**Background**

Makers of rubber, plastics, wire and textiles pull samples from each batch to breaking in their own quality rooms. Stretchy samples outgrow a bench machine, and these rooms have neither the floor nor the money for a large one. They need a floor-standing single-column tensile testing machine with its own controls.

**Goals**

- Pull specimens with up to 4 kN, at speeds up to the 500 mm/min of ISO 37, and print each result.
- Open to at least 700 mm between the grips.
- Grip flat specimens up to 12 mm thick.
- Take fixtures up to 150 mm in diameter on the load line.
- Measure force within 1% (ISO 7500-1, class 1) and show travel in steps of 0.01 mm or finer.

**Constraints**

- 200 machines a year, at a works cost of at most €3,500.
- Floor space 650 mm wide and 450 mm deep, height 1,950 mm, mass 140 kg. It may be fixed to the wall behind it.
- Supply: a 220 V, 50 Hz socket, at most 500 W.
- One shift a day among rubber dust and textile lint.
- Customers' fixtures have spigots of 20 mm diameter, up to 26 mm long, held by an 8 mm cross pin 12 mm from the holder's mouth.
- The operator sets travel limits by hand, without tools. A forgotten setting must not drive the machine's own grips together.
- An emergency stop is within reach. The machine holds its position when power fails.
- The maker is a metal fabrication and machining shop. It has no foundry, and this volume does not pay for patterns or moulds.

## Design

**A pull that hangs in front of its column**

The brief asks for 4 kN. The next common load cell is 500 kgf, so I rate the whole machine at 4.9 kN. A 150 mm fixture needs 75 mm from the load line to the column. I take 90 mm and no more, because every millimetre bends the column.

First, what moves. An electric cylinder under the crosshead is simple, but its closed length is at least its stroke. That makes 700 closed, 700 of stroke, 403 for crosshead and load string and 30 for the top plate, or 1,833 mm. With 55 mm feet, about 60 mm remains under the 1,950 limit for the cylinder's ends and mounting. A screw inside the column costs no such height. The crosshead carries the lower grip and pulls down, while the cell and upper grip hang from the fixed top plate, so the cell's cable stays still.

The controls could stand behind the column. Then 150 mm of top plate overhang, 130 of column and 250 of cabinet make 530 mm, against 450 allowed. I put the cabinet beside the column, on a base 550 mm wide.

The column's core is a hollow section 150 x 100 x 6 in S235, slotted 131 mm wide in front for the crosshead. With its rail pads it has about 2,500 mm2 and 2.3 million mm4, and its centroid lies 184 mm behind the load. The stress at its front edge is 4,900/2,500 + 4,900 x 184 x 73/2,300,000 = 31 N/mm2. Strength is no issue; stiffness is. A 12 mm wall would be stiffer but adds about 20 kg, which breaks the mass limit. I keep 6 mm and let the controller subtract the flex.

The top plate is 30 mm thick. At the column's edge it sees 4,900 x 96/24,000 = 20 N/mm2. The force loop closes through plate, column, foot, screw and crosshead, so the 10 mm deck carries none of the pull.

**Guiding an offset load**

The load lies 150 mm in front of the screw, so the crosshead wants to tip with 735 N m. Two size 15 profile rails with two blocks each hold it. Blocks end to end, 75 mm apart, would carry 4.9 kN each. I weld four horns to the 40 mm crosshead and set the blocks 180 mm apart: 735,000/180/2 = 2.0 kN each, of 11 kN rated.

The rails need a true bed, which a welded tube does not offer. Each lies on a 25 x 15 flat bar welded inside, milled to 9 mm after welding and stress relief. Both pads lie within the slot's width, so the cutter reaches them from the front.

**A small motor and 4.9 kN**

A 5 mm lead needs 100 rpm for 500 mm/min. A NEMA 34 stepper of 2.2 N m coupled directly to a ball screw gives 2.2 x 2 pi x 0.9/0.005 = 2.5 kN, which is too little. A 20:80 toothed belt multiplies that by four, less 3% lost in the belt: each N m gives 4.39 kN. The 1.4 N m left at 400 rpm gives 6.0 kN after guide drag. A trapezoidal screw at 35% efficiency would reach only 2.4 kN at that speed. Belt and stepper also cost less than a geared servo, and the driver runs on the socket's 220 V without a transformer.

The price of the 25 x 5 ball screw is that it runs back. The rated pull puts at most 4,900 x 0.005/(2 pi)/4 = 1.0 N m on the motor, and its spring brake holds 4 N m.

A back-to-back pair of 7204 bearings takes the thrust at the foot. Their housing's flange sits under the foot plate, so a tension test presses it home instead of loading its screws. The upper bearing floats.

**Reading force and travel**

Force could be inferred from motor torque, but about 0.1 kN of guide drag is already 2.5% of 4 kN. An S-type cell above the upper grip sees none of it. Counting motor steps would be fine enough, yet would miss a lost step. An encoder of 2,500 lines on the screw gives 10,000 counts a turn, or 0.0005 mm. The nut is preloaded, so that no play enters when the load reverses.

**Holding the specimen**

The sockets follow the customers' fixtures: bore 20 H8, 28 deep, with an 8 mm pin. In double shear the pin sees 4,900/(2 x 49.5) = 50 N/mm2. Bending governs: 4,900 x (20 + 2 x 9)/8/49 = 475 N/mm2. Quenched and tempered 42CrMo4 yields at about 900, but the model names only the steel; the pin's drawing must call for that treatment. Each grip body, in 42CrMo4, has two serrated jaws that retreat 8 mm each. At 12 N m an M12 screw presses with about 6 kN; with an assumed friction of 0.45 on two faces that holds 5.4 kN.

**Keeping the grips apart**

Two stops with thumb screws sit on an 8 mm rod beside the column. A striker on the crosshead lifts or lowers the rod, and a cam trips a switch after 3 mm. A forgotten upper stop defeats this, so a fixed switch inside the column opens 1 mm above the stroke. Polyurethane buffers touch after 2.5 mm; the grips would meet after 8.6 mm.

**Dust, sheet metal and 200 a year**

Pleated bellows close the slot above and below the crosshead. Covers, cabinet and base skin are laser-cut and folded, which needs no dies of their own. Column and crosshead are welded, stress-relieved and then machined, so that rail beds, nut seat and the bearing housing's seat agree. Most round parts are turned from bar. I buy screw, rails, bearings, belt, motor, driver, encoder, cell, screen, printer and switchgear. The cabinet door opens only with a tool.

**Order of assembly**

The welded base gets its deck. Rails, blocks, buffers and the fixed switch go into the open column, then the crosshead through the slot. The bearing housing follows, and the screw is lowered with its nut through the 64 mm hole in the head plate. Bearings, cap and top plate close the column, which is bolted down. Pulleys, motor, belt and encoder come next, then bellows, covers and limit rod, the cabinet with its wiring, the load string, the base's floor and feet, and last the wall bracket.

**Against the brief**

- Pull of 4 kN: met by frame and drive, rated 4.9 kN. The jaws' hold is to be tested on each material.
- 500 mm/min at full pull: met by calculation, with 6.0 kN available.
- Opening 700 mm: met, 808 mm. Specimens 12 mm thick: met, 16 mm.
- Fixtures of 150 mm: met, 90 mm to the column. Spigots and pins: met.
- Force within 1%: to be tested at calibration.
- Travel steps of 0.01 mm: met, 0.0005 mm. True extension is less exact: I estimate 0.4 to 0.6 mm of frame flex at rated pull, to be measured and corrected.
- Floor space: met, 554 mm wide over the feet and 445 mm deep from the base's front to the wall. Height: met, 1,740 mm.
- Mass: the budget is 120 kg. Adding up the pieces gives nearer 133, still under 140 but close; to be weighed with the screen named at the end. A screen 1.2 m high and 0.54 m round its three sides, in 4 mm polycarbonate, takes 3.1 kg before frame and interlock. The column's left cover and back are therefore aluminium, 1.9 kg instead of 5.6, which leaves 7 kg for the screen; in steel they would leave 3.3.
- Supply: met, rated 400 W of the 500 allowed: 300 for the driver, 60 for the 24 V supply, and losses.
- Shift work in dust: to be tested. Cabinet and base are cooled through open slots, which let lint in. They need filters, which are not drawn yet, and the heat behind these has to be worked out.
- Hand-set limits, emergency stop and holding without power: met, by thumb screws, a button 845 mm above the floor and 347 mm beside the load line, and a brake of 4 N m against 1.0.
- Grips kept apart: met for the machine's own grips by the fixed switch; the buffers behind it are to be tested. Longer fixtures still depend on the upper stop.
- Works cost: not costed; bought parts and shop hours must be added up against €3,500 before release. The stepper and belt, the welded column and the folded sheet serve it.
- Printed result: met by the panel printer.

I see three more weak spots. The grips may go about 1 mm out of line at full stroke and rated pull. This stays open: the bending it puts into stiff specimens and the cell has to be worked out, and may call for a joint in the load string. The test space has no guard, so flying pieces and closing grips can injure the operator: this need is missed. Before release it needs a screen over the whole test space, with an interlock that stops the motor while it is open. Its frame and hinges, its way round the moving crosshead and the hand-set stops, and the interlock's place in the stop circuit have still to be worked out; the model does not have it. And the machine is tall: with its centre of mass about 150 mm before the rear feet, 133 x 9.81 x 150/1,740 = 112 N at the top tips it backward. A strap cannot hold against a push toward the wall, so a stiff bracket, folded from 4 mm steel, is held by two M8 screws in the top plate's rear edge. At a push of 500 N its web sees 500 x 16/267 = 30 N/mm2. It reaches back 145 mm, which leaves 74 mm behind the mains inlet for the plug. The bracket is not optional: it goes out with every machine, with two 8 mm wall screws and plugs for masonry, which have still to be added to the parts list.

design.py (build123d, millimetres) builds the pieces and their assembly, and ends with product, the parts list, where each made piece names the folder of its shop programs. Part 1 of 6:

FILE: design.py
"""Floor-standing single-column tensile testing machine, 5 kN."""

import math

from build123d import *


UP, DOWN, LEFT, RIGHT, FRONT, REAR = (0, 0, 1), (0, 0, -1), (-1, 0, 0), (1, 0, 0), (0, -1, 0), (0, 1, 0)
SIDES = (-1, 1)
ORIGIN = (0, 0, 0)
ON_FACE = (Align.CENTER, Align.CENTER, Align.MIN)

# Materials
S235, DC01, GALVANISED, STAINLESS = "mild steel S235", "steel DC01", "galvanised steel DX51D", "stainless steel 304"
C45, ALLOY_STEEL, FREE_CUTTING = "steel C45", "alloy steel 42CrMo4", "free-cutting steel 11SMnPb30"
ALUMINIUM, ALUMINIUM_SHEET = "aluminium 6061-T6", "aluminium 5052-H32"

# Fasteners and fits
PITCH = {3: 0.5, 4: 0.7, 5: 0.8, 6: 1, 8: 1.25, 10: 1.5, 12: 1.75}
CLEAR = {3: 3.4, 4: 4.5, 5: 5.5, 6: 6.6, 8: 9, 10: 11, 12: 13}
COARSE = {4: 5, 5: 6}  # holes that take up the scatter of folds and welds
CAP_HEAD = {3: 5.5, 4: 7, 5: 8.5, 6: 10, 8: 13, 10: 16, 12: 18}
CAP_KEY = {3: 2.5, 4: 3, 5: 4, 6: 5, 8: 6, 10: 8, 12: 10}
PAN_HEAD = {3: (5.6, 2.4), 4: (8, 3.1), 5: (9.5, 3.7)}
BUTTON_HEAD = {4: (7.6, 2.2), 5: (9.5, 2.75)}
NUT = {4: (7, 3.2), 5: (8, 4.7), 6: (10, 5.2), 12: (18, 10.8)}
CLINCH_HOLE, CLINCH_SHANK = {3: 4.2, 4: 5.4}, 0.9
CLINCH_BODY = {3: (6.3, 1.5), 4: (7.9, 2)}
STANDOFF_HOLE = {3: 4.2, 5: 7.1}
STUD_FLANGE, STUD_FLANGE_T, TAPPED_STUD_D = 1.5, 0.8, 7.1  # ISO 13918 weld studs; the flange is so much wider than the stud
NUT_H, THIN_NUT_H, WASHER_T, TOOTHED_T = NUT[12][1], 6, 1.6, {4: 0.5, 5: 0.6}
SLIP, RUN = 0.03, 0.06
SHEET, EDGE, DRILL_POINT = 1.5, 0.5, 140
RELIEF_D, RELIEF_L, RELIEF_R, RELIEF_RAMP = 9.4, 4.3, 1, 30  # DIN 76-B thread relief for M12
DOWEL_D, DOWEL_L, DOWEL_FIT = 6, 20, 0.02  # ISO 2338
KEY_W, KEY_L, KEY_IN_SHAFT, KEY_IN_HUB = 5, 25, 3, 2.3  # DIN 6885
KEY_PROUD = KEY_W - KEY_IN_SHAFT
SET_L, HUB_SET_L, SCREW_SET_L = 4, 5, 8  # ISO 4026 set screws

# Base
BASE_W, BASE_D, BASE_Z, BASE_H, SKIN = 550, 400, 55, 210, 2
BEVEL_D, BEVEL_H = 20, 30
DECK_T = 10
DECK_STUD_L, STUD_HOLE = 16, 8  # M6 weld studs under the deck, and the holes that clear their flanges
FRAME_HOLE, DECK_WASHER_T = 11, 3  # takes up the scatter of the welded frame, under a heavy washer
UNDER_DECK = BASE_Z + BASE_H
DECK_Z = UNDER_DECK + DECK_T
BASE_FACE = [(-BASE_D / 2 + BEVEL_D, BASE_H), (-BASE_D / 2, BASE_H - BEVEL_H), (-BASE_D / 2, 0)]
ANGLE, ANGLE_T = 40, 3  # frame of equal angle
FRAME_X, FRAME_Y, FRAME_FRONT = BASE_W / 2 - SKIN, BASE_D / 2 - 2 * SKIN, -176
SIDE_RAIL_L, SIDE_RAIL_Y = FRAME_Y - FRAME_FRONT, (FRAME_Y + FRAME_FRONT) / 2
CROSS_RAIL_L = 2 * (FRAME_X - ANGLE)
RAIL_GAUGE, RAIL_HOLE = 24, 105
RAIL_HOLES = [(s * RAIL_HOLE, RAIL_GAUGE, ANGLE_T) for s in SIDES]
FOOT_X, FOOT_Y, FOOT_D = 251, 160, 52  # the front feet
FOOT_PLATE, FOOT_PLATE_T, FOOT_PLATE_Z, FLOOR_SCREW_IN = 70, 12, BASE_Z + 2, 61
FOOT_THREAD = (FRAME_X - FOOT_X, FRAME_Y - FOOT_Y)
FLOOR_NOTCH, FLOOR_VENT_X, FLOOR_VENT_L, FLOOR_VENTS, VENT_W, VENT_PITCH = 52, 45, 100, 9, 5, 14  # air for the motor
HATCH_VENT_L, HATCH_VENT_PITCH, HATCH_VENTS = 90, 110, (3, 5)
POST_Z = FOOT_PLATE_Z + FOOT_PLATE_T
POST_L = UNDER_DECK - ANGLE - POST_Z
HATCH_W, HATCH_H, HATCH_Z, HATCH_LAP, HATCH_SCREW_X, HATCH_SCREW_OFF = 400, 120, 90, 18, 190, 10  # service opening in the rear
RAIL_STUDS = [(s * (FRAME_X - RAIL_GAUGE), SIDE_RAIL_Y + e * RAIL_HOLE) for s in SIDES for e in SIDES]
RAIL_STUDS += [(s * RAIL_HOLE, y) for s in SIDES for y in (FRAME_FRONT + RAIL_GAUGE, FRAME_Y - RAIL_GAUGE)]
FLOOR_SCREWS = [(s * (FRAME_X - FLOOR_SCREW_IN), e * (FRAME_Y - FLOOR_SCREW_IN)) for s in SIDES for e in SIDES]
HATCH_SCREWS = [(x, e * (HATCH_H / 2 + HATCH_SCREW_OFF)) for x in (-HATCH_SCREW_X, 0, HATCH_SCREW_X) for e in SIDES]
REAR_FOOT = (FRAME_X - FOOT_THREAD[1], FRAME_Y - FOOT_THREAD[0])  # its plate is given a quarter turn: the weight lies to the rear
FEET = [(s * x, y) for s in SIDES for x, y in ((FOOT_X, -FOOT_Y), REAR_FOOT)]
FOOT_PLATES = [(-1, -1, 0, 0), (-1, 1, 270, 0), (1, -1, 180, 180), (1, 1, 270, 180)]  # corner, turn, and which face is up

# Column: x from its middle, y from its front face, z from the floor
COLUMN_X, COLUMN_Y = -176, -30
COLUMN_W, COLUMN_D, COLUMN_H, LIP = 160, 130, 1435, 28
SIDE_X = COLUMN_W / 2
INSIDE_X, INSIDE_FRONT, INSIDE_REAR = SIDE_X - SHEET, 6, COLUMN_D - 2 * SHEET
TOP_Z, TOP_T, TOP_REACH, TOP_CLIP = DECK_Z + COLUMN_H, 30, 150, (35, 38)
LOAD_Y = -90
SCREW_Y, COLUMN_FOOT_T, HEAD_T = 60, 25, 20
# The spine is a hot-finished hollow section, welded to foot and head plate and slotted for the crosshead; 4.9 kN stress it with 31 N/mm2
SPINE_W, SPINE_D, SPINE_WALL, SPINE_R, SPINE_Y = 150, 100, 6, 9, 21
SPINE_Z, HEAD_Z = DECK_Z + COLUMN_FOOT_T, TOP_Z - HEAD_T
SPINE_L = HEAD_Z - SPINE_Z
WELD_LEG, WELD_ROOM = 4, 3  # fillets at the spine's front and rear, and the room that is kept beyond them
WELD_BEVEL = 4.5  # the covers leave no land for a fillet: the side walls are bevelled at 45 degrees and welded in the groove, with a cap of 2 at most
SLOT_W, SLOT_L, SLOT_R = 131, 1210, 20  # its edges keep the bellows from falling in
WAY_X, WAY_Z, WAY_L, WAY_W, WAY_PITCH, WAY_BORE, WAY_GRIP = 47, 355, 1120, 15, 60, 7.5, 9.7  # profile rails of size 15
WAY_SECTION = [(WAY_W / 2, 0), (WAY_W / 2, 4.5), (5, 7), (5, 9), (WAY_W / 2, 11.5), (WAY_W / 2, 14), (6.5, 15)]
# Each rail lies on a pad of flat bar, which is milled after welding: 3 of stock on its shoulder and 6 on its bed take up the tube's bow and hollowness.
PAD_W, PAD_BAR, PAD_STOCK, PAD_SHOULDER_W, PAD_SHOULDER_H, PAD_L = 25, 15, 3, 8, 3, WAY_L + 10
PAD_T, PAD_OFF = PAD_BAR - PAD_STOCK - PAD_SHOULDER_H, (WAY_W - PAD_W) / 2 + PAD_SHOULDER_W
PLUG_WELD_D, PLUG_WELDS = 14, [WAY_L / 2 + e * (2 * k + 0.5) * WAY_PITCH for e in SIDES for k in range(5)]  # through the rear wall, between the screws
SPINE_BACK = SPINE_Y + SPINE_D - SPINE_WALL
WAY_Y = SPINE_BACK - PAD_T
WAY_HOLES = [WAY_L / 2 + k * WAY_PITCH for k in range(-9, 10)]
WAY_SCREWS = [(s * WAY_X, WAY_Z + z) for s in SIDES for z in WAY_HOLES]
STOP_POSTS, STOP_POST_THREAD, POST_BOLT_BORE, POST_BOLT_SINK = [(s * WAY_X, 61) for s in SIDES], 28, 18, 11
COLUMN_BOLTS = [(s * x, y) for x, y in ((43, 28.5), (30, 102)) for s in SIDES]
COLUMN_DOWELS = [(s * 55, 48) for s in SIDES]
COVER_THREAD, STRIP_THREAD, HOUSING_THREAD, EYE_THREAD, WALL_TIE_THREAD = 10, 9, 14, 20, 16  # depths
TOP_BOLT_BORE, TOP_BOLT_SINK, NUT_PASSAGE, EYE_Y = 20, 12.5, 64, 22
TOP_BOLTS, TOP_DOWELS = [(s * x, y) for x, y in ((52, 42), (45, 100)) for s in SIDES], [(s * 24, 102) for s in SIDES]
WALL_TIES = [(s * 20, COLUMN_D, TOP_T / 2) for s in SIDES]  # M8, for the wall bracket that keeps the machine from being pushed over
WALL_BRACKET_W, WALL_BRACKET_T, WALL_BRACKET_REACH, WALL_BRACKET_HOLE = 100, 4, 145, (38, 18)  # its reach leaves room for the mains plug
COVER_GAP = 1  # to deck and top plate
COVER_Z, COVER_L = DECK_Z + COVER_GAP, COLUMN_H - 2 * COVER_GAP
COVER_SCREW_Y, COVER_SCREW_Z = (62, 114), (DECK_Z + COLUMN_FOOT_T / 2, HEAD_Z + HEAD_T / 2)
BACK_FLANGE, BACK_SCREW_X, BACK_SCREW_PITCH = 24, 67, 330
BACK_SCREW_Z = [DECK_Z + COLUMN_H / 2 + k * BACK_SCREW_PITCH for k in range(-2, 3)]

# Crosshead
CROSS_Z, CROSS_T, NOSE_W, NOSE_REACH, NOSE_CLIP = 1288, 40, 90, 120, 15
CROSS_TOP = CROSS_Z + CROSS_T
STROKE, STROKE_UP = 800, 10
BLOCK_W, BLOCK_L, BLOCK_H, BLOCK_CLEAR, BLOCK_SQUARE, BLOCK_THREAD, BLOCK_SPAN = 34, 75, 28, 4.3, 26, 5, 180  # square blocks of size 15
BLOCK_BODY_L, BLOCK_PLAY = 40, 0.03
BLOCK_Y, BLOCK_Z = WAY_Y - BLOCK_H, [CROSS_Z + (CROSS_T + e * BLOCK_SPAN) / 2 for e in SIDES]
BLOCK_HOLES = [(s * BLOCK_SQUARE / 2, e * BLOCK_SQUARE / 2) for s in SIDES for e in SIDES]
HORN_W, HORN_T, HORN_L, HORN_BLOCK = 35, 30.5, 90, (BLOCK_SPAN - CROSS_T) / 2  # welded on the crosshead, one for each block
YOKE_X, YOKE_NECK, YOKE_FRONT, YOKE_REAR = WAY_X + HORN_W / 2, 22, 38, BLOCK_Y - 2  # inside the column
TAIL_ROOT, TAIL_TIP, YOKE_TAIL = 28, 13, SCREW_Y + 46  # the tail carries the ball nut's rear screws and meets the final switch
NUT_THREAD, SOCKET_THREAD, BAR_THREAD, STRIKER_THREAD = 17, 22, 10, 10  # depths
BALL_NUT_D, BALL_NUT_L, BALL_NUT_FLANGE, BALL_NUT_FLANGE_D, BALL_NUT_FLATS, BALL_NUT_CIRCLE = 40, 51, 10, 62, 48, 51  # DIN 69051 nut 25 x 5
BALL_NUT_ANGLES, NIPPLE_ANGLE, NIPPLE_STEM = (45, 90, 135, 225, 270, 315), 247.5, 18

# Bellows
BELLOWS_W, PLEAT, CLOTH, END_T, END_FOLD = 150, 13, 0.5, 1, 14.5
LOWER_FOLDS, UPPER_FOLDS, FOLD_SHUT = 64, 48, 1.25
BELLOWS_Y = INSIDE_FRONT - END_T
BAR_L, BAR_D, BAR_H, BAR_SCREW_X, BAR_BORE, BAR_SINK = 80, 12, 20, 15, 8, 8
BAR_SCREWS = [(s * BAR_SCREW_X, INSIDE_FRONT + BAR_D / 2) for s in SIDES]
END_SCREW_X, END_RISE, END_GAP = 30, 13, 0.2
FOOT_SCREW_X, FOOT_SCREW_Z = 42.5, 13.5
FOOT_RISE, HEAD_RISE = (edge + WELD_LEG + WELD_ROOM + END_T for edge in (COLUMN_FOOT_T - FOOT_SCREW_Z, HEAD_T / 2))  # the ears stand clear of the spine's welds
RUNNER_WEB, RUNNER_RELIEF, RUNNER_PLAY, RUNNER_R = 120, 2, 0.5, 2
BELLOWS_ENDS, BELLOWS_HEAD_Z = [(CROSS_Z - BAR_H / 2, 180), (CROSS_TOP + BAR_H / 2, 0)], HEAD_Z + HEAD_T / 2
LOWER_BELLOWS = (DECK_Z + FOOT_SCREW_Z + FOOT_RISE, BELLOWS_ENDS[0][0] - END_RISE)
UPPER_BELLOWS = (BELLOWS_ENDS[1][0] + END_RISE, BELLOWS_HEAD_Z - HEAD_RISE)

# Ball screw and its bearings
SCREW_D, LEAD, JOURNAL_D, PULLEY_SEAT_D, STUB_D = 25, 5, 20, 17, 8
SHOULDER_Z, JOURNAL_L, PULLEY_SEAT_L, STUB_L = DECK_Z + 28, 53, 35, 26
THRUST_D, THRUST_W, SPACER_L = 47, 14, 7  # 7204, back to back
THRUST_Z = SHOULDER_Z - SPACER_L - 2 * THRUST_W
LOCKNUT_D, LOCKNUT_H, LOCKNUT_THREAD = 32, 6, 15  # KM4
PULLEY_TOP = SHOULDER_Z - JOURNAL_L
PULLEY_Z = PULLEY_TOP - PULLEY_SEAT_L
HOUSING_D, HOUSING_FLANGE_D, HOUSING_FLANGE_T, HOUSING_CIRCLE, CAP_T = 56, 78, 12, 66, 6
HOUSING_NECK, RING_SHOULDER_D, CAP_BORE, SPACER_D = 29, 40, 34, 28
CAP_NIP = 0.02  # the cap seats on the housing; its spigot is ground to suit the pair, and nips the outer rings by 0.01 to 0.03
HOUSING_ANGLES, CAP_ANGLES, HOUSING_SCREW_BORE, HOUSING_SCREW_SINK = range(30, 360, 60), range(0, 360, 60), 9.5, 5.5
CAP_Z = DECK_Z - HOUSING_FLANGE_T - CAP_T
TOP_BEARING_D, TOP_BEARING_W, TOP_INNER_D, TOP_POCKET, FLOAT = 42, 12, 27, 19, 2  # 6004, floating
TOP_BEARING_Z = TOP_Z + FLOAT
CIRCLIP_GROOVE_D, CIRCLIP_GROOVE_W, CIRCLIP_T, TOP_JOURNAL_L = 19, 1.3, 1.2, 15  # DIN 471, 20 x 1.2

# Belt drive and encoder
BELT_PITCH, BELT_LENGTH, BELT_W, BELT_T, BELT_TOOTH_H, BELT_TOOTH_W, BELT_Z = 5, 700, 15, 1.7, 2.1, 3, 231  # HTD 5M
MOTOR_TEETH, SCREW_TEETH, PITCH_LINE, GROOVE_DEPTH, GROOVE_W, TOOTH_TIP_R = 20, 80, 0.57, 2.2, 3.2, 0.43
MOTOR_PULLEY_R, SCREW_PULLEY_R = (z * BELT_PITCH / 2 / math.pi - PITCH_LINE for z in (MOTOR_TEETH, SCREW_TEETH))
BELT_SPANS = BELT_LENGTH - (MOTOR_TEETH + SCREW_TEETH) * BELT_PITCH / 2
BELT_CENTRES = (BELT_SPANS + math.sqrt(BELT_SPANS**2 - 8 * (SCREW_PULLEY_R - MOTOR_PULLEY_R) ** 2)) / 4
TEETH_Z, TEETH_W = BELT_Z - 1, BELT_W + 2
AXIS_Y = COLUMN_Y + SCREW_Y
MOTOR_X, MOTOR_Z = COLUMN_X + BELT_CENTRES, 211
MOTOR_SQUARE, MOTOR_SPIGOT, MOTOR_SHAFT_D, MOTOR_FLANGE_T = 69.6, 73, 14, 10  # NEMA 34
MOTOR_W, MOTOR_L, MOTOR_FLUTE, MOTOR_SHAFT_L, MOTOR_SHAFT_IN, BRAKE_D, BRAKE_L = 86, 65, 14, 37, 30, 78, 42
MOTOR_HOLES = [(s * MOTOR_SQUARE / 2, e * MOTOR_SQUARE / 2) for s in SIDES for e in SIDES]
MOTOR_LEAD, BRAKE_LEAD, ENCODER_LEAD = (51, -53), (46, -85), (27, -30)  # outlets: from the axis, and from the flange
MOTOR_HUB_D, MOTOR_HUB_L, MOTOR_SET_Z, MOTOR_KEY_Z = 25.5, 11, 5, 21
FLANGE_SEAT_D, FLANGE_PRESS, FLANGE_D, FLANGE_T = 26, 0.07, 37, 2
MOTOR_PULLEY_L = MOTOR_HUB_L + TEETH_W + FLANGE_T
SCREW_HUB_D, SCREW_HUB_L, SCREW_KEY_Z = 40, TEETH_Z - PULLEY_Z, 15
WEB_HOLE_D, WEB_CIRCLE, WEB_ANGLES = 22, 80, range(30, 360, 60)
BELT_RING_D, BELT_RING_BORE, BELT_RING_CIRCLE, BELT_RING_ANGLES, BELT_RING_THREAD = 136, 98, 110, range(60, 360, 120), 10
BRACKET_T, BRACKET_L, BRACKET_HALF, BRACKET_FLANGE, TAKE_UP = 5, 110, 62, 42, 14
BRACKET_BOLTS = [(s * 35, e * 90) for s in SIDES for e in SIDES]
ENCODER_Z, ENCODER_BRACKET_T, ENCODER_NOSE, ENCODER_REACH, ENCODER_FOOT = 200, 3, 36, 80, 28
ENCODER_D, ENCODER_L, ENCODER_HUB_D, ENCODER_HUB, ENCODER_SET_Z, ENCODER_WINDOW = 38, 35, 15, (-14, 12), 8, 22
TETHER_W, TETHER_T, TETHER_DROP, TETHER_REACH, TETHER_HOLE, TETHER_WASHER_T = 24, 0.4, 4, 34, 6.5, 0.8
TETHER_SCREWS = [(0, s * 28) for s in SIDES]
ENCODER_STUDS = [(s * 14, ENCODER_REACH + 17) for s in SIDES]
ENCODER_BRACKET_W, TONGUE_L, TONGUE_W, TONGUE_TIE = 50, 102, 16, (92, 38)  # a tongue leads the cable under the belt
SHAFT_FLAT = 0.5

# Load string
CELL_W, CELL_H, CELL_T, CELL_ARM, CELL_SLOT = 50.8, 76.2, 25.4, 12.5, 10
CELL_Z, CELL_SLOT_DEPTH, CELL_COVER_H, CELL_COVER_T, CELL_GLAND_L, BOOT_L = TOP_Z - CELL_H / 2, 40, 29, 1, 8, 17
CELL_LABEL = (50, 28)
SOCKET_D, SOCKET_L, SOCKET_BORE, SOCKET_DEPTH, SOCKET_STUD = 38, 47, 20, 28, 26
PIN_D, PIN_IN, RING_D, RING_BORE, RING_T, STEM_STUD = 8, 12, 36, 12.5, 7, 45
PIN_TIP, PIN_POINT, PIN_HEAD_D, PIN_HEAD_L, PIN_UNDERCUT, UNDERCUT_DEPTH = 32, 2.5, 11, 18, 2, 0.3
STEM_SPIGOT, STEM_SINK = SOCKET_DEPTH - 2, 1  # the spigot stands inside the mouth, so that the ring bears on the socket
GRIP_W, GRIP_H, GRIP_T, GRIP_SHOULDER, GRIP_TIP, THROAT_W, THROAT_H = 84, 54, 30, (16, 17), 2, 46, 36
JAW_T, JAW_OPEN, JAW_FLOOR, JAW_PIN_X, PILOT_D = 15, 8, 4, 9.5, 10
THROAT_R, JAW_HEEL, JAW_PLAY = 6.5, 6, 0.1
SERRATIONS, SERRATION_PITCH, SERRATION_DEPTH = 23, 1.5, 0.7  # teeth of 90 degrees with crests of 0.1
NECK_D, NECK_W, DOG_D, DOG_L, DOG_SCREW_L = 8.2, 3.8, 3.5, 1.25, 10  # a dog point in a shallow groove draws the jaw back
JAW_PIN_Y = -NECK_D / 2 - JAW_PLAY - DOG_SCREW_L
CLAMP_Z = GRIP_H - THROAT_H / 2
KNOB_X, KNOB_D, KNOB_L, TOMMY_D = 52, 29, 28, 10
CLAMP_THREAD = (JAW_T + 2, KNOB_X - 3)
UPPER_MOUTH, UPPER_GRIP_Z = 1573, 1541
LOWER_MOUTH = CROSS_TOP + NUT_H + SOCKET_L
LOWER_GRIP_Z = LOWER_MOUTH + RING_T + 2 * NUT_H
PIN_Z, PIN_DRAW = (UPPER_MOUTH + PIN_IN, LOWER_MOUTH - PIN_IN), 55
RING_NUT_FREE = [neck - RING_T - THIN_NUT_H - NUT_H for neck in (UPPER_MOUTH - UPPER_GRIP_Z, LOWER_GRIP_Z - LOWER_MOUTH)]
JAW_Z = (UPPER_GRIP_Z - CLAMP_Z, LOWER_GRIP_Z + CLAMP_Z)
CLAMP_TURN = JAW_OPEN / PITCH[12] * 360

# Travel limits and duct, on the column's right side
# The rod's switches trip 3 after the striker has met a stop. Below the stroke the buffers touch after 4 and stall the motor by 8.1; the rod's play ends after 10.
# Above it the final switch opens after 1, wherever the upper stop is set; the buffers touch after 2.5 and stall the motor by 6.6; the grips would meet after 8.6.
TRIP, FINAL_TRIP, OVERRUN, LIMIT_PLAY = 3, 1, (4, 2.5), 10
LIMIT_X, LIMIT_Y, LIMIT_D, LIMIT_Z, LIMIT_TOP = SIDE_X + 10, 20, 8, 305, 1717
BUFFER_D, BUFFER_H, BUFFER_PLATE_T, BUFFER_STUD_L, BUFFER_THREAD = 25, 17, 2, 18, 20  # on posts, where the crosshead's horns land
BUFFER_Z = (CROSS_Z - HORN_L + STROKE_UP - STROKE - OVERRUN[0] - BUFFER_H, CROSS_TOP + HORN_L + STROKE_UP + OVERRUN[1] + BUFFER_H)
STOP_POST_L = (BUFFER_Z[0] - SPINE_Z, HEAD_Z - BUFFER_Z[1])
FINAL_D, FINAL_L, FINAL_Y, FINAL_NUT, FINAL_SOCKET = 12, 45, 101, (17, 4), (8, 9)  # final limit switch M12 x 1, behind the ball screw
PLUNGER_D, PLUNGER_OUT, PLUNGER_IN, PLUNGER_OPENS, PLUNGER_TRAVEL = 6, 10, 12, 2, 8
FINAL_Z = CROSS_TOP + STROKE_UP + FINAL_TRIP - PLUNGER_OPENS + PLUNGER_OUT
SHELF_W, SHELF_D, SHELF_H, SHELF_T, SHELF_Z, SHELF_SET = 50, 24, 36, 2, FINAL_Z + 25, 6  # its bracket, whose slots set the trip
FINAL_SCREWS, FINAL_WASHER_T = [(s * 18, SHELF_Z + 24) for s in SIDES], 1
FINAL_CLIP, FINAL_EXIT_Z, FINAL_EXIT_D, PLUG_PASSAGE, FINAL_TIE = (18, 1470), 1512, 20, 13, 1465  # its lead goes out into the duct
COVER_WINDOW, DUCT_WINDOW, WINDOW_Z = (32, 16), (28, PLUG_PASSAGE), FINAL_EXIT_Z - 7  # they pass the lead's plug
GUIDE_W, GUIDE_D, GUIDE_H, GUIDE_Z = 19, 16, 14, (458, 1679)  # the upper guide's nuts lie below the head weld
GUIDE_FOOT_T, GUIDE_FOOT_END, GUIDE_SCREW_Y = 5, 54, (37, 48)
FLAT_DEPTH, FLAT_L, GUIDE_BORE, COLLAR_BORE = 1.2, 2 * LIMIT_PLAY + 4, LIMIT_D + 0.2, LIMIT_D + 0.1
COLLAR_D, COLLAR_H, SPRING_D, SPRING_WIRE, SPRING_FREE, SPRING_COILS = 16, 12, 12, 1.2, 66, 14
SPRING_L, LOWER_SPRING_L = 45, 51.5  # at 1 N a mm the difference carries the rod's weight of 6.6 N
SPRING_Z = (GUIDE_Z[0] + GUIDE_H / 2, GUIDE_Z[0] - GUIDE_H / 2 - LOWER_SPRING_L)
COLLAR_Z = (SPRING_Z[1] - COLLAR_H / 2, SPRING_Z[0] + SPRING_L + COLLAR_H / 2, 1598)
COLLAR_SCREW_L = 5  # the top collar's screw has a head
THUMB_D, THUMB_H, THUMB_L, THUMB_FLUTES = 17, 10, 25, range(15, 360, 30)
STOP_FACE, STOP_BACK = 9.5, 4.5  # from the thumb screw to the ends of its stop: the striker lands clear of the knob
STOPS = [(1344, 50), (852, 0)]  # height, and the thumb screw's turn from the front
CAM_Z, CAM_LAND, CAM_RAMP, CAM_LIFT, ROLLER_Y, ROLLER_OFF = 340, 20, 4, 2.3, LIMIT_Y + 9, 15
SWITCH_PLATE_Y, SWITCH_PLATE_Z = (32, 66, 78), (-41, 32, 56)  # front, rear and tongue's end; from the cam: bottom, tongue's underside and top
SWITCH_PLATE_T, SWITCH_PLATE_SCREWS = 5, [(59, CAM_Z + e * 25) for e in SIDES]
SWITCH_T, SWITCH_Y, SWITCH_Z = 10, (6, 22), (-6, 22)  # its case, from the roller
SWITCH_HOLES = [(19.2, -3.1), (8.9, 19.1)]  # 22.2 x 10.3, from the roller
BOX_W, BOX_D, BOX_H, BOX_HOLE = 36, 70, 155, 26
BOX_FLANGE, BOX_FLANGE_H, BOX_SCREWS = 20, 95, [(82, z) for z in (315, 355)]  # the flange ends below the duct
BOX_CLIP, LIMIT_LEAD_D = (71, CAM_Z + 39), 4  # a clip on the switch plate's tongue grips the lead
BOX_NOTCH = (14, 124)  # open toward the column, so that the box goes on and off over tongue, clip and finished wiring
STRIKER_T, STRIKER_Z, STRIKER_Y, STRIKER_REACH, STRIKER_DROP = 2, CROSS_TOP, (-55, -10), 110, 32
FORK_GAP, FORK_END, FORK_W, FORK_DEPTH = 3, LIMIT_Y + 14, LIMIT_D + 2, 10
STRIKER_SCREWS = [(-42, CROSS_Z + 18), (-22, CROSS_Z + 18)]
DUCT_Y, DUCT_W, DUCT_H, DUCT_Z, DUCT_L, DUCT_PITCH = 82, 20, 14, 420, 1280, 10.7
DUCT_WALL, DUCT_EYE, TIE_MOUNT_H, DUCT_TIES = 1.2, 7.5, 4, (1600, 442)
DUCT_SCREW_PITCH, DUCT_LANE = 295, 2.4  # two cables lie side by side
DUCT_SCREWS = [DUCT_L / 2 + k * DUCT_SCREW_PITCH for k in range(-2, 3)]
DUCT_ENTRY = [DUCT_L / 2 + k * DUCT_PITCH for k in (55, 57)]  # two fingers are broken out for the cell's cable

# Cabinet: x from its middle, y from its front face, z from the deck
CABINET_X, CABINET_Y = 114, -82
CABINET_W, CABINET_H, KNEE, LEAN = 300, 1095, 710, 20
CABINET_D, CABINET_FLOOR_T = 250, 3
SETBACK = (CABINET_H - KNEE) * math.tan(math.radians(LEAN))
CABINET_FACE = [(CABINET_D, CABINET_H), (SETBACK, CABINET_H), (0, KNEE), (0, 0)]
SLOPE = Plane(origin=(0, SETBACK / 2, (KNEE + CABINET_H) / 2), x_dir=RIGHT, z_dir=Vector(FRONT).rotate(Axis.X, -LEAN))
CABINET_BOLTS = [(s * 105, y) for s in SIDES for y in (60, 185)]
CABLE_WAYS, CABLE_WAY_D = [(-130, 222), (50, 170)], 32  # down into the base, for signals and for the motor
GLAND_D, GLAND_PITCH, GLAND_THREAD, GLAND_FLATS, GLAND_H, GLAND_GRIP, GLAND_NUT = 20, 1.5, 9, 24, 27, 10, (26, 6)  # EN 62444 glands M20
STAY_W, STAY_T, STAY_FOOT, STAY_DROP, STAY_OFF, STAY_STUD, STAY_TIE = 20, 3, 36, 46, 4, 26, 36
CLIP_W, CLIP_T, CLIP_REACH, SILL_STUD, WALL_STUD = 10, 1.2, 12, (48, 26), (168, 510)  # P-clips on clinch studs M4
SIDE_ENTRY, SIDE_GLAND_D, SIDE_GLAND_FLATS, SIDE_GLAND_H, SIDE_GLAND_NUT = (142, 122), 12, 16, 21, (17, 5)  # gland M12 for the limit lead
CELL_SOCKET_AT, CELL_SOCKET_D, CELL_SOCKET_OUT, CELL_SOCKET_IN = (172, 50), 16, 12, 12  # IEC 61076-2-101, M12, in the left wall
CELL_PLUG_IN, CELL_PLUG_OUT, CELL_PLUG_RISE = 8, 21, 28
INSERT_D, CUP_D, CONTACT_CIRCLE, CONTACT_HOLE, KEY_GROOVE_D = 8, 8.2, 5, 1.2, 2
OPENING_W, OPENING_H, DOOR_Z, DOOR_GAP, DOOR_D, REBATE = 250, 650, 355, 2, 15, 21.5
CORNER_RELIEF = (9, 2)  # slits in the corners of the door's opening
DOOR_W, DOOR_H = OPENING_W - 2 * DOOR_GAP, OPENING_H - 2 * DOOR_GAP
PIVOT_X, PIVOT_Y, PIVOT_HOLE, DOOR_SWING = DOOR_W / 2 - 10, 7, 6.3, 119
PIVOT_D, PIVOT_SHOULDER, PIVOT_THREAD, PIVOT_HEAD = 6, 6, 9.5, (10, 4.5)  # shoulder screws M5
PIVOT_BLOCK, PIVOT_BLOCK_T = (24, 18), 10  # sized for 100 N on the open door, which puts 1 kN on each pivot
DOOR_SCREW_IN = 25
SILL_LIP, JAMB_LIP, JAMB_GAP, JAMB_TAB, DOOR_STUD = 35, 10, 1, 16, (9.5, 85)
DOOR_RAIL_W, DOOR_RAIL_Y, DOOR_RAIL_Z, DOOR_RAIL_STUD = 24, 14, (360, 470), 58  # two channels inside the door
TIE_SLOT, TIE_SLOT_PITCH, TIE_SLOTS = (7, 3), 9, 10
DOOR_SCREWS = [(DOOR_SCREW_IN - OPENING_W / 2, e * (OPENING_H / 2 - DOOR_SCREW_IN)) for e in (1, -1)]
PANEL_W, PANEL_H, PANEL_T, PANEL_UP = 184, 120, 1.5, 214
DOOR_WINDOW, DOOR_WINDOW_UP = (156, 94), PANEL_UP + 7  # behind the switch panel
PANEL_SCREWS = [(s * 87, e * 55) for s in SIDES for e in SIDES]
BREAKER_AT, BREAKER_BOSS, BREAKER_SCREWS, LEVER_AT = (-40, 10), (65, 52), [(-14, 36), (14, -36)], (-14, 3, -4)
LEVER_THROW, TEST_BUTTON_AT = 80, (20.5, 7, 2)
LAMP_AT, LAMP_HOLE, STOP_BUTTON_AT, STOP_BUTTON_TRAVEL = (22, 1), 10.2, (57, 1), 4
STOP_HOLE, STOP_NOTCH = 22.5, (3.2, 12.9)  # IEC 60947-5-1 hole 22, with its notch
PANEL_STUD = (40, -26)  # earth stud on its back
BREAKER_BODY_H, BREAKER_DEPTH, BREAKER_PITCH, BREAKER_THREAD = 64, 56, 18, 10
LAMP_DEPTH, LAMP_PITCH, STOP_DEPTH, STOP_CLAMPS = 26, 4, 48, [(s * 3.5, e * 4.5) for s in SIDES for e in SIDES]
LABEL_W, LABEL_H, LABEL_T, LABEL_AT, LABEL_PITCH = 49, 80, 0.3, (-93, 94), 49.5
LABELS = [(LABEL_AT[0] + k * LABEL_PITCH, LABEL_AT[1]) for k in range(3)]
CONSOLE_W, CONSOLE_H, CONSOLE_T = 240, 320, 1.5
CONSOLE_WINDOW = (208, 280)  # behind the console plate
CONSOLE_SCREWS = [(s * 114, v) for s in SIDES for v in (-154, 0, 154)]
SCREEN_V, SCREEN_BEZEL, SCREEN_CUT, SCREEN_GLASS = 37, (204, 140), (192, 128), (155, 86)
PRINTER_V, PRINTER_BEZEL, PRINTER_CUT = -97, (110, 64), (103, 57)
SCREEN_PROUD, GLASS_UP, GLASS_SEAT, PRINTER_PROUD, PAPER_UP, FEED_BUTTON_AT = 6, 3, 2.5, 4, 19.6, (-43, 24)
GLASS_T, GLASS_BEVEL = 1.1, 7
SEAM, PRINTER_SEAMS = 0.8, {(-1, -3): (98, 46), (42.5, 12): (11, 16)}  # round the paper door and its catch
PANEL_CLAMPS = [(s * 60, SCREEN_V + e * (SCREEN_CUT[1] - 1) / 2, 90 * e) for s in SIDES for e in SIDES]
PANEL_CLAMPS += [(s * (PRINTER_CUT[0] - 1) / 2, PRINTER_V, 90 - 90 * s) for s in SIDES]
SCREEN_SOCKET, PRINTER_SOCKET = (70, -45, -32), (30, -15, -58)  # in their backs
AIR_SLOT, AIR_PITCH, AIR_VENTS = (90, 4), (110, 12), {(-65, 40): (1, 4), (0, 980): (2, 8)}  # in the rear wall: place, columns and rows
INLET_AT, INLET_CUT, INLET_SCREW_X, INLET_FLANGE_T, EARTH_AT = (95, 40), (27.5, 31.5), 20, 3, (10, 40)  # in the rear wall
FRAME_EARTH_AT = (-70, 140)  # a screw through the floor earths deck, base and column
INLET_DEPTH, INLET_TABS = 20, {"L": (-7, -5), "N": (7, -5), "PE": (0, 8)}
TAB_L, TAB_T, LUG_T, CLAMP_D, CLAMP_DOWN = 8, 0.8, 0.8, 4, 10
PLUG_ROOM = {"pluggable 3.81 5": (20.2, 11.4, 6.2), "pluggable 5.08 2": (10.6, 15.4, 8.2), "pluggable 5.08 6": (30.9, 15.4, 8.2), "JST XH 5": (15.2, 6.1, 5.2)}

# Mounting plate: u to the right and v up from its middle
PLATE_W, PLATE_H, PLATE_T, PLATE_STANDOFF = 220, 560, 2, 14
PLATE_Y = CABINET_D - PLATE_STANDOFF - PLATE_T
PLATE_SCREWS = [(s * 70, e * 271) for s in SIDES for e in SIDES]
BOARD_W, BOARD_H, BOARD_T, BOARD_AT, BOARD_STANDOFF = 160, 100, 1.6, (25, 205), 10
BOARD_HOLE, BOARD_HOLES = 3.2, [(k * 75, e * 45) for k in (-1, 0, 1) for e in SIDES]
BOARD_PLUGS = {"J1": (DOWN, -45), "J2": (LEFT, 28), "J3": (LEFT, 6), "J4": (LEFT, -13), "J5": (LEFT, -27),  # edge, and place along it
               "J6": (DOWN, 37), "J7": (DOWN, 58), "J8": (RIGHT, 0), "J9": (UP, 52), "J10": (UP, 22)}
DIN_L, DIN_U, DIN_V, DIN_SCREW_U, DIN_H, DIN_T = 180, 15, (50, -230), 82, 7.5, 1  # EN 60715 rail 35 x 7.5
SUPPLY_U, SUPPLY_SIZE, SUPPLY_PITCH = -25, (40, 90, 100, 88), 7.5  # width, height, depth, depth of the shoulders
CONTACTOR_U, CONTACTOR_SIZE, CONTACTOR_PITCH, CONTACTOR_PAIR = 50, (45, 58, 57, 44), 8.5, 13
TERMINAL_U, TERMINAL_SIZE, TERMINAL_PITCH, CAGE_D = -25, (6, 46, 40, 28), 6.2, 3.5
TERMINALS = {"Earth terminal-4": -3, "Earth terminal-1": -2, "Terminal-1": -1, "Terminal-2": 0, "Earth terminal-2": 1, "Earth terminal-3": 2}  # places in the row
END_STOPS, END_STOP_SIZE = (-4, 3), (6, 46, 35, 20)
DRIVER_AT, DRIVER_W, DRIVER_L, DRIVER_H, DRIVER_HOLES, UNIT_FOOT_T = (68, -118), 68, 152, 108, [(0, e * 84) for e in SIDES], 2
FIN_DEPTH, FIN_GAP, FIN_PITCH = 14, 6, 10
DRIVER_SOCKETS = {"mains": ("pluggable 5.08 2", -22, 1, 42), "pulses": ("pluggable 3.81 5", 12, 1, 30), "windings": ("pluggable 5.08 6", -18, -1, 64)}  # plug, u, end, height
DRIVER_EARTH = (-26, -DRIVER_L / 2, 20)
FILTER_AT, FILTER_L, FILTER_HOLES, FILTER_PITCH, FILTER_TAB_H, BUSHING_L = (-25, -100), 64, [(-30, 0), (30, 0)], 12, 20, 3
FILTER_LINES = (-FILTER_PITCH, 0)  # live, neutral
FILTER_TABS = [((0, -FILTER_L / 2, FILTER_TAB_H), FRONT), ((FILTER_PITCH / 2, FILTER_L / 2, FILTER_TAB_H), REAR)]
TRUNK_U, TRUNK_V, TRUNK_W, TRUNK_H, TRUNK_L, TRUNK_PITCH, TRUNK_TIE, TRUNK_SCREWS = -95, -150, 25, 39, 290, 12.5, 10, (40, 145, 250)
RISER_TIE = 50  # below the trunking


def facing(point, way):
    """The place at a point, with its z axis along a way."""
    return Plane(origin=point, x_dir=REAR if abs(way[0]) == 1 else RIGHT, z_dir=way).location


def on_circle(d, angles, x=0, y=0):
    return [(x + d / 2 * math.cos(math.radians(a)), y + d / 2 * math.sin(math.radians(a))) for a in angles]


def around(middle, places):
    return [(middle[0] + u, middle[1] + v) for u, v in places]


def at_height(places, z):
    return [(x, y, z) for x, y in places]


def outline(corners, plane=Plane.XY):
    """A sketch through corners (u, v), or (u, v, radius) where they are rounded."""
    with BuildSketch() as sketch:
        with BuildLine():
            Polyline(*[c[:2] for c in corners], close=True)
        make_face()
        for u, v, radius in (c for c in corners if len(c) == 3):
            fillet(sketch.vertices().sort_by_distance((u, v, 0))[0], radius)
    return plane * sketch.sketch


def sheet_face(path, offset, t):
    """The corners of a face of a sheet that lies left of a path; bends have an inside radius of t."""
    ways = [(Vector(b) - Vector(a)).normalized() for a, b in zip(path, path[1:])]
    corners = []
    for point, a, b in zip(path, ways[:1] + ways, ways + ways[-1:]):
        corner = Vector(point) + Vector(-a.Y - b.Y, a.X + b.X) * (offset / (1 + a.dot(b)))
        radius = 2 * t - offset if a.cross(b).Z > 0 else t + offset
        corners.append((corner.X, corner.Y) if a is b else (corner.X, corner.Y, radius))
    return corners


def folded(path, t, plane=Plane.XY):
    """The section of a folded sheet that lies left of a path."""
    return outline(sheet_face(path, 0, t) + sheet_face(path, t, t)[::-1], plane)


def both_sides(corners):
    """A half outline and its mirror image about u = 0."""
    return corners + [(-c[0], *c[1:]) for c in reversed(corners)]


def turned(corners):
    """The half section (radius, z) of a round piece."""
    return outline(corners, Plane.XZ)


def block(x, y, z, mode=Mode.ADD):
    with Locations((sum(x) / 2, sum(y) / 2, sum(z) / 2)):
        Box(x[1] - x[0], y[1] - y[0], z[1] - z[0], mode=mode)


def span(size, middle=0):
    return (middle - size / 2, middle + size / 2)


def bosses(places, way, d, length, mode=Mode.ADD):
    with Locations(*[facing(p, way) for p in places]):
        Cylinder(d / 2, length, align=ON_FACE, mode=mode)


def holes(places, way, d, depth):
    bosses(places, way, d, depth, Mode.SUBTRACT)


def tapped(places, way, d, depth):
    """Blind threads; the core hole runs on three pitches and ends in the drill's point."""
    core, drilled = d - PITCH[d], depth + 3 * PITCH[d]
    holes(places, way, d, depth)
    holes(places, way, core, drilled)
    with Locations(*[facing(p, way) * Pos(Z=drilled) for p in places]):
        Cone(core / 2, 0, core / 2 / math.tan(math.radians(DRILL_POINT / 2)), align=ON_FACE, mode=Mode.SUBTRACT)


def stud_m12(shoulder, tip):
    """The corners (radius, z) of an M12 stud, from the relief at its shoulder to the middle of its tip."""
    way, drop = math.copysign(1, tip - shoulder), (12 - RELIEF_D) / 2
    ramp = drop / math.tan(math.radians(RELIEF_RAMP))
    return [(RELIEF_D / 2, shoulder, RELIEF_R), (RELIEF_D / 2, shoulder + way * (RELIEF_L - ramp)), (6, shoulder + way * RELIEF_L),
            (6, tip - way * drop), (RELIEF_D / 2, tip), (0, tip)]


def rims(part):
    """The edges of a plate's two faces."""
    levels = part.edges().group_by(Axis.Z)
    return levels[0] + levels[-1]


def hexagon(flats, z, height, mode=Mode.ADD):
    extrude(outline(on_circle(flats / math.cos(math.radians(30)), range(0, 360, 60)), Plane.XY.offset(z)), height, UP, mode=mode)


def ring(outside, bore, height):
    with BuildPart() as part:
        Cylinder(outside / 2, height, align=ON_FACE)
        holes([ORIGIN], UP, bore, height)
    return part.part


# ---------------------------------------------------------------- Base


def make_base_skin():
    x, y = BASE_W / 2, BASE_D / 2
    edge = sheet_face(BASE_FACE, SKIN, SKIN)
    with BuildPart() as part:
        extrude(folded([(x, -y), (x, y), (-x, y), (-x, -y)], SKIN), BASE_H, UP)
        extrude(outline([(y, 0), (y, BASE_H), (edge[0][0], BASE_H), *edge], Plane.YZ), x, both=True, mode=Mode.INTERSECT)
        with BuildSketch(Plane.XZ.offset(-y)):
            with Locations((0, HATCH_Z)):
                RectangleRounded(HATCH_W, HATCH_H, 8)
        extrude(amount=SKIN, mode=Mode.SUBTRACT)
        holes([(u, y, HATCH_Z + v) for u, v in HATCH_SCREWS], FRONT, CLINCH_HOLE[4], SKIN)
    return part.part

def make_base_front():
    with BuildPart() as part:
        extrude(folded(BASE_FACE, SKIN, Plane.YZ), BASE_W / 2, both=True)
    return part.part


def angle_section(plane):
    return outline([(0, 0), (ANGLE, 0), (ANGLE, ANGLE_T), (ANGLE_T, ANGLE_T), (ANGLE_T, ANGLE), (0, ANGLE)], plane)


def frame_rail(length):
    with BuildPart() as part:
        extrude(angle_section(Plane.YZ), length / 2, both=True)
        holes(RAIL_HOLES, DOWN, FRAME_HOLE, ANGLE_T)
    return part.part


def make_side_rail():
    return frame_rail(SIDE_RAIL_L)


def make_cross_rail():
    return frame_rail(CROSS_RAIL_L)


def make_base_post():
    with BuildPart() as part:
        extrude(angle_section(Plane.XY), POST_L, UP)
    return part.part


def make_foot_plate():
    with BuildPart() as part:
        block((0, FOOT_PLATE), (0, FOOT_PLATE), span(FOOT_PLATE_T))
        holes([(*FOOT_THREAD, FOOT_PLATE_T / 2)], DOWN, 12, FOOT_PLATE_T)  # M12
        holes([(FLOOR_SCREW_IN, FLOOR_SCREW_IN, FOOT_PLATE_T / 2)], DOWN, 4, FOOT_PLATE_T)  # M4
    return part.part


def make_base_floor():
    x, y, notch = FRAME_X - 1, FRAME_Y, FLOOR_NOTCH
    half = [(x - notch, -y), (x - notch, notch - y, 3), (x, notch - y), (x, y - notch), (x - notch, y - notch, 3), (x - notch, y)]
    with BuildPart() as part:
        extrude(outline(both_sides(half)), SHEET, UP)
        with BuildSketch():
            with Locations((FLOOR_VENT_X, AXIS_Y)), GridLocations(VENT_PITCH, 0, FLOOR_VENTS, 1):
                SlotOverall(FLOOR_VENT_L, VENT_W, rotation=90)
        extrude(amount=SHEET, mode=Mode.SUBTRACT)
        holes(at_height(FLOOR_SCREWS, 0), UP, COARSE[4], SHEET)
    return part.part


def make_service_cover():
    with BuildPart() as part:
        with BuildSketch():
            RectangleRounded(HATCH_W + 2 * HATCH_LAP, HATCH_H + 2 * HATCH_LAP, 5)
            with GridLocations(HATCH_VENT_PITCH, VENT_PITCH, *HATCH_VENTS):
                SlotOverall(HATCH_VENT_L, VENT_W, mode=Mode.SUBTRACT)
        extrude(amount=SHEET)
        holes(at_height(HATCH_SCREWS, 0), UP, CLEAR[4], SHEET)
    return part.part


def deck_threads():
    """The places of the deck's threads, by size."""
    return {10: around((COLUMN_X, COLUMN_Y), COLUMN_BOLTS),
            8: around((CABINET_X, CABINET_Y), CABINET_BOLTS) + around((MOTOR_X, AXIS_Y), BRACKET_BOLTS),
            5: around((CABINET_X, CABINET_Y), [FRAME_EARTH_AT])}


def deck_studs():
    """The places of the deck's studs, each with the thickness that it holds: frame rails, encoder bracket, cable stays."""
    held = [(RAIL_STUDS, ANGLE_T), (around((COLUMN_X, AXIS_Y), ENCODER_STUDS), ENCODER_BRACKET_T), ([point(place, STAY_STUD)[:2] for place in STAYS], STAY_T)]
    return [(facing((x, y, UNDER_DECK), DOWN), t) for places, t in held for x, y in places]


def make_deck():
    with BuildPart() as part:
        with BuildSketch():
            with Locations((0, BEVEL_D / 2)):
                RectangleRounded(BASE_W, BASE_D - BEVEL_D, 2)
            with Locations((COLUMN_X, AXIS_Y)):
                Circle(HOUSING_FLANGE_D / 2 + 2, mode=Mode.SUBTRACT)
            with Locations(*around((CABINET_X, CABINET_Y), CABLE_WAYS)):
                Circle(CABLE_WAY_D / 2, mode=Mode.SUBTRACT)
        extrude(amount=DECK_T)
        for d, places in deck_threads().items():
            holes(at_height(places, 0), UP, d, DECK_T)
        holes(at_height(around((COLUMN_X, COLUMN_Y), COLUMN_DOWELS), 0), UP, DOWEL_D - DOWEL_FIT, DECK_T)
    return part.part


def make_foot_pad():
    with BuildPart() as part:
        revolve(turned([(0, 0), (FOOT_D / 2, 0, 1.5), (FOOT_D / 2, 7, 3), (13, 18, 3), (0, 18)]), Axis.Z)
    return part.part


def make_foot_stud():
    with BuildPart() as part:
        hexagon(18, 18, 12)
        revolve(turned([(0, 30), (6, 30), (6, 89), (5, 90), (0, 90)]), Axis.Z)  # M12
    return part.part


# ---------------------------------------------------------------- Column


def column_inside():
    x, clip = INSIDE_X, 3
    return outline(both_sides([(x - clip, INSIDE_FRONT), (x, INSIDE_FRONT + clip), (x, INSIDE_REAR - clip), (x - clip, INSIDE_REAR)]))


def edge_threads(cover_z, strip_x, strip_z):
    """The M4 threads for covers and bellows in the edges of column foot and head plate, as (places, way, depth)."""
    sides = [([(s * INSIDE_X, y, cover_z) for y in COVER_SCREW_Y], (-s, 0, 0), COVER_THREAD) for s in SIDES]
    return sides + [([(s * strip_x, INSIDE_FRONT, strip_z) for s in SIDES], REAR, STRIP_THREAD)]


def make_column_foot():
    with BuildPart() as part:
        extrude(column_inside(), COLUMN_FOOT_T, UP)
        holes([(0, SCREW_Y, 0)], UP, HOUSING_D, COLUMN_FOOT_T)  # H7
        holes(at_height(COLUMN_BOLTS + STOP_POSTS, 0), UP, CLEAR[10], COLUMN_FOOT_T)
        holes(at_height(STOP_POSTS, 0), UP, POST_BOLT_BORE, POST_BOLT_SINK)
        holes(at_height(COLUMN_DOWELS, 0), UP, DOWEL_D + DOWEL_FIT, COLUMN_FOOT_T)
        tapped(at_height(on_circle(HOUSING_CIRCLE, HOUSING_ANGLES, 0, SCREW_Y), 0), UP, 5, HOUSING_THREAD)
        for places, way, depth in edge_threads(COLUMN_FOOT_T / 2, FOOT_SCREW_X, FOOT_SCREW_Z):
            tapped(places, way, 4, depth)
    return part.part


def spine_slot():
    """The corners (x, z) of the slot in the spine's front, which runs out at its lower end."""
    return both_sides([(SLOT_W / 2, -SLOT_R), (SLOT_W / 2, SLOT_L, SLOT_R)])


def spine_face():
    """The corners (x, z) of the spine's right half as seen from the front, with the bevels for its welds."""
    x = SPINE_W / 2
    return [(x - WELD_BEVEL, 0), (x, WELD_BEVEL), (x, SPINE_L - WELD_BEVEL), (x - WELD_BEVEL, SPINE_L)]


def plug_welds():
    return [(s * (WAY_X + PAD_OFF), SPINE_BACK, WAY_Z + z - SPINE_Z) for s in SIDES for z in PLUG_WELDS]


def spine_threads():
    """The threads in the spine's rear wall, by size; those of the rails are tapped through pad and wall as one."""
    return {d: [(x, SPINE_BACK, z - SPINE_Z) for x, z in places] for d, places in ((4, [*WAY_SCREWS, FINAL_CLIP]), (5, FINAL_SCREWS))}


def make_spine():
    with BuildPart() as part:
        with BuildSketch(), Locations((0, SPINE_Y + SPINE_D / 2)):
            RectangleRounded(SPINE_W, SPINE_D, SPINE_R)
            RectangleRounded(SPINE_W - 2 * SPINE_WALL, SPINE_D - 2 * SPINE_WALL, SPINE_R - SPINE_WALL, mode=Mode.SUBTRACT)
        extrude(amount=SPINE_L)
        extrude(outline(both_sides(spine_face()), Plane.XZ), COLUMN_D, REAR, mode=Mode.INTERSECT)
        extrude(outline(spine_slot(), Plane.XZ.offset(-SPINE_Y)), SPINE_R, REAR, mode=Mode.SUBTRACT)
        holes(plug_welds(), REAR, PLUG_WELD_D, SPINE_WALL)
        holes([(SPINE_W / 2, DUCT_Y, FINAL_EXIT_Z - SPINE_Z)], LEFT, FINAL_EXIT_D, SPINE_WALL)
        for d, places in spine_threads().items():
            holes(places, REAR, d, SPINE_WALL)
    return part.part


def make_rail_pad():
    datum, (inner, outer) = WAY_W / 2, span(PAD_W, PAD_OFF)
    section = [(inner, 0), (datum, 0), (datum, -PAD_SHOULDER_H), (outer, -PAD_SHOULDER_H), (outer, PAD_T), (inner, PAD_T)]
    with BuildPart() as part:  # the rail's bed is y = 0, and the shoulder its datum edge
        extrude(outline(section), PAD_L / 2, both=True)
        holes([(0, 0, z - WAY_L / 2) for z in WAY_HOLES], REAR, 4, PAD_T)  # M4
    return part.part


def rail_section(play=0):
    with BuildSketch() as section:
        add(outline(both_sides([(x, -height) for x, height in reversed(WAY_SECTION)])))
        if play:
            offset(amount=play, kind=Kind.INTERSECTION)
    return section.sketch


def make_guide_rail():
    with BuildPart() as part:  # its foot lies on y = 0
        extrude(rail_section(), WAY_L, UP)
        holes([(0, 0, z) for z in WAY_HOLES], FRONT, CLEAR[4], WAY_GRIP)
        holes([(0, -WAY_GRIP, z) for z in WAY_HOLES], FRONT, WAY_BORE, WAY_GRIP)
    return part.part


def make_guide_block():
    with BuildPart() as part:  # body, and end caps with wipers and oil reservoirs; the balls are left out
        block(span(BLOCK_W), (-BLOCK_H, -BLOCK_CLEAR), span(BLOCK_BODY_L))
        block(span(BLOCK_W - 2 * EDGE), (EDGE - BLOCK_H, -BLOCK_CLEAR), span(BLOCK_L))
        extrude(rail_section(BLOCK_PLAY), BLOCK_L / 2, both=True, mode=Mode.SUBTRACT)
        holes([(x, -BLOCK_H, z) for x, z in BLOCK_HOLES], REAR, 4, BLOCK_THREAD)
    return part.part


def stop_post(length):
    with BuildPart() as part:
        Cylinder(BUFFER_D / 2, length, align=ON_FACE)
        tapped([ORIGIN], UP, 10, STOP_POST_THREAD)
        tapped([(0, 0, length)], DOWN, 6, BUFFER_THREAD)
    return part.part


def make_stop_post():
    return stop_post(STOP_POST_L[0])


def make_upper_stop_post():
    return stop_post(STOP_POST_L[1])


def make_buffer_plate():
    with BuildPart() as part:
        bosses([ORIGIN], UP, BUFFER_D, BUFFER_PLATE_T)
        bosses([ORIGIN], DOWN, 6, BUFFER_STUD_L)
    return part.part


def make_buffer():
    with BuildPart() as part:
        revolve(turned([(0, BUFFER_PLATE_T), (BUFFER_D / 2, BUFFER_PLATE_T), (BUFFER_D / 2, BUFFER_H, 1.5), (0, BUFFER_H)]), Axis.Z)
    return part.part


def make_head_plate():
    with BuildPart() as part:
        extrude(column_inside(), HEAD_T, UP)
        holes([(0, SCREW_Y, 0)], UP, NUT_PASSAGE, HEAD_T)  # the ball screw goes in with its nut on
        holes(at_height(TOP_BOLTS, 0), UP, 12, HEAD_T)  # M12
        holes(at_height(TOP_DOWELS, 0), UP, DOWEL_D - DOWEL_FIT, HEAD_T)
        holes(at_height(STOP_POSTS, 0), UP, CLEAR[10], HEAD_T)
        holes(at_height(STOP_POSTS, HEAD_T), DOWN, POST_BOLT_BORE, POST_BOLT_SINK)
        for places, way, depth in edge_threads(HEAD_T / 2, END_SCREW_X, HEAD_T / 2):
            tapped(places, way, 4, depth)
    return part.part
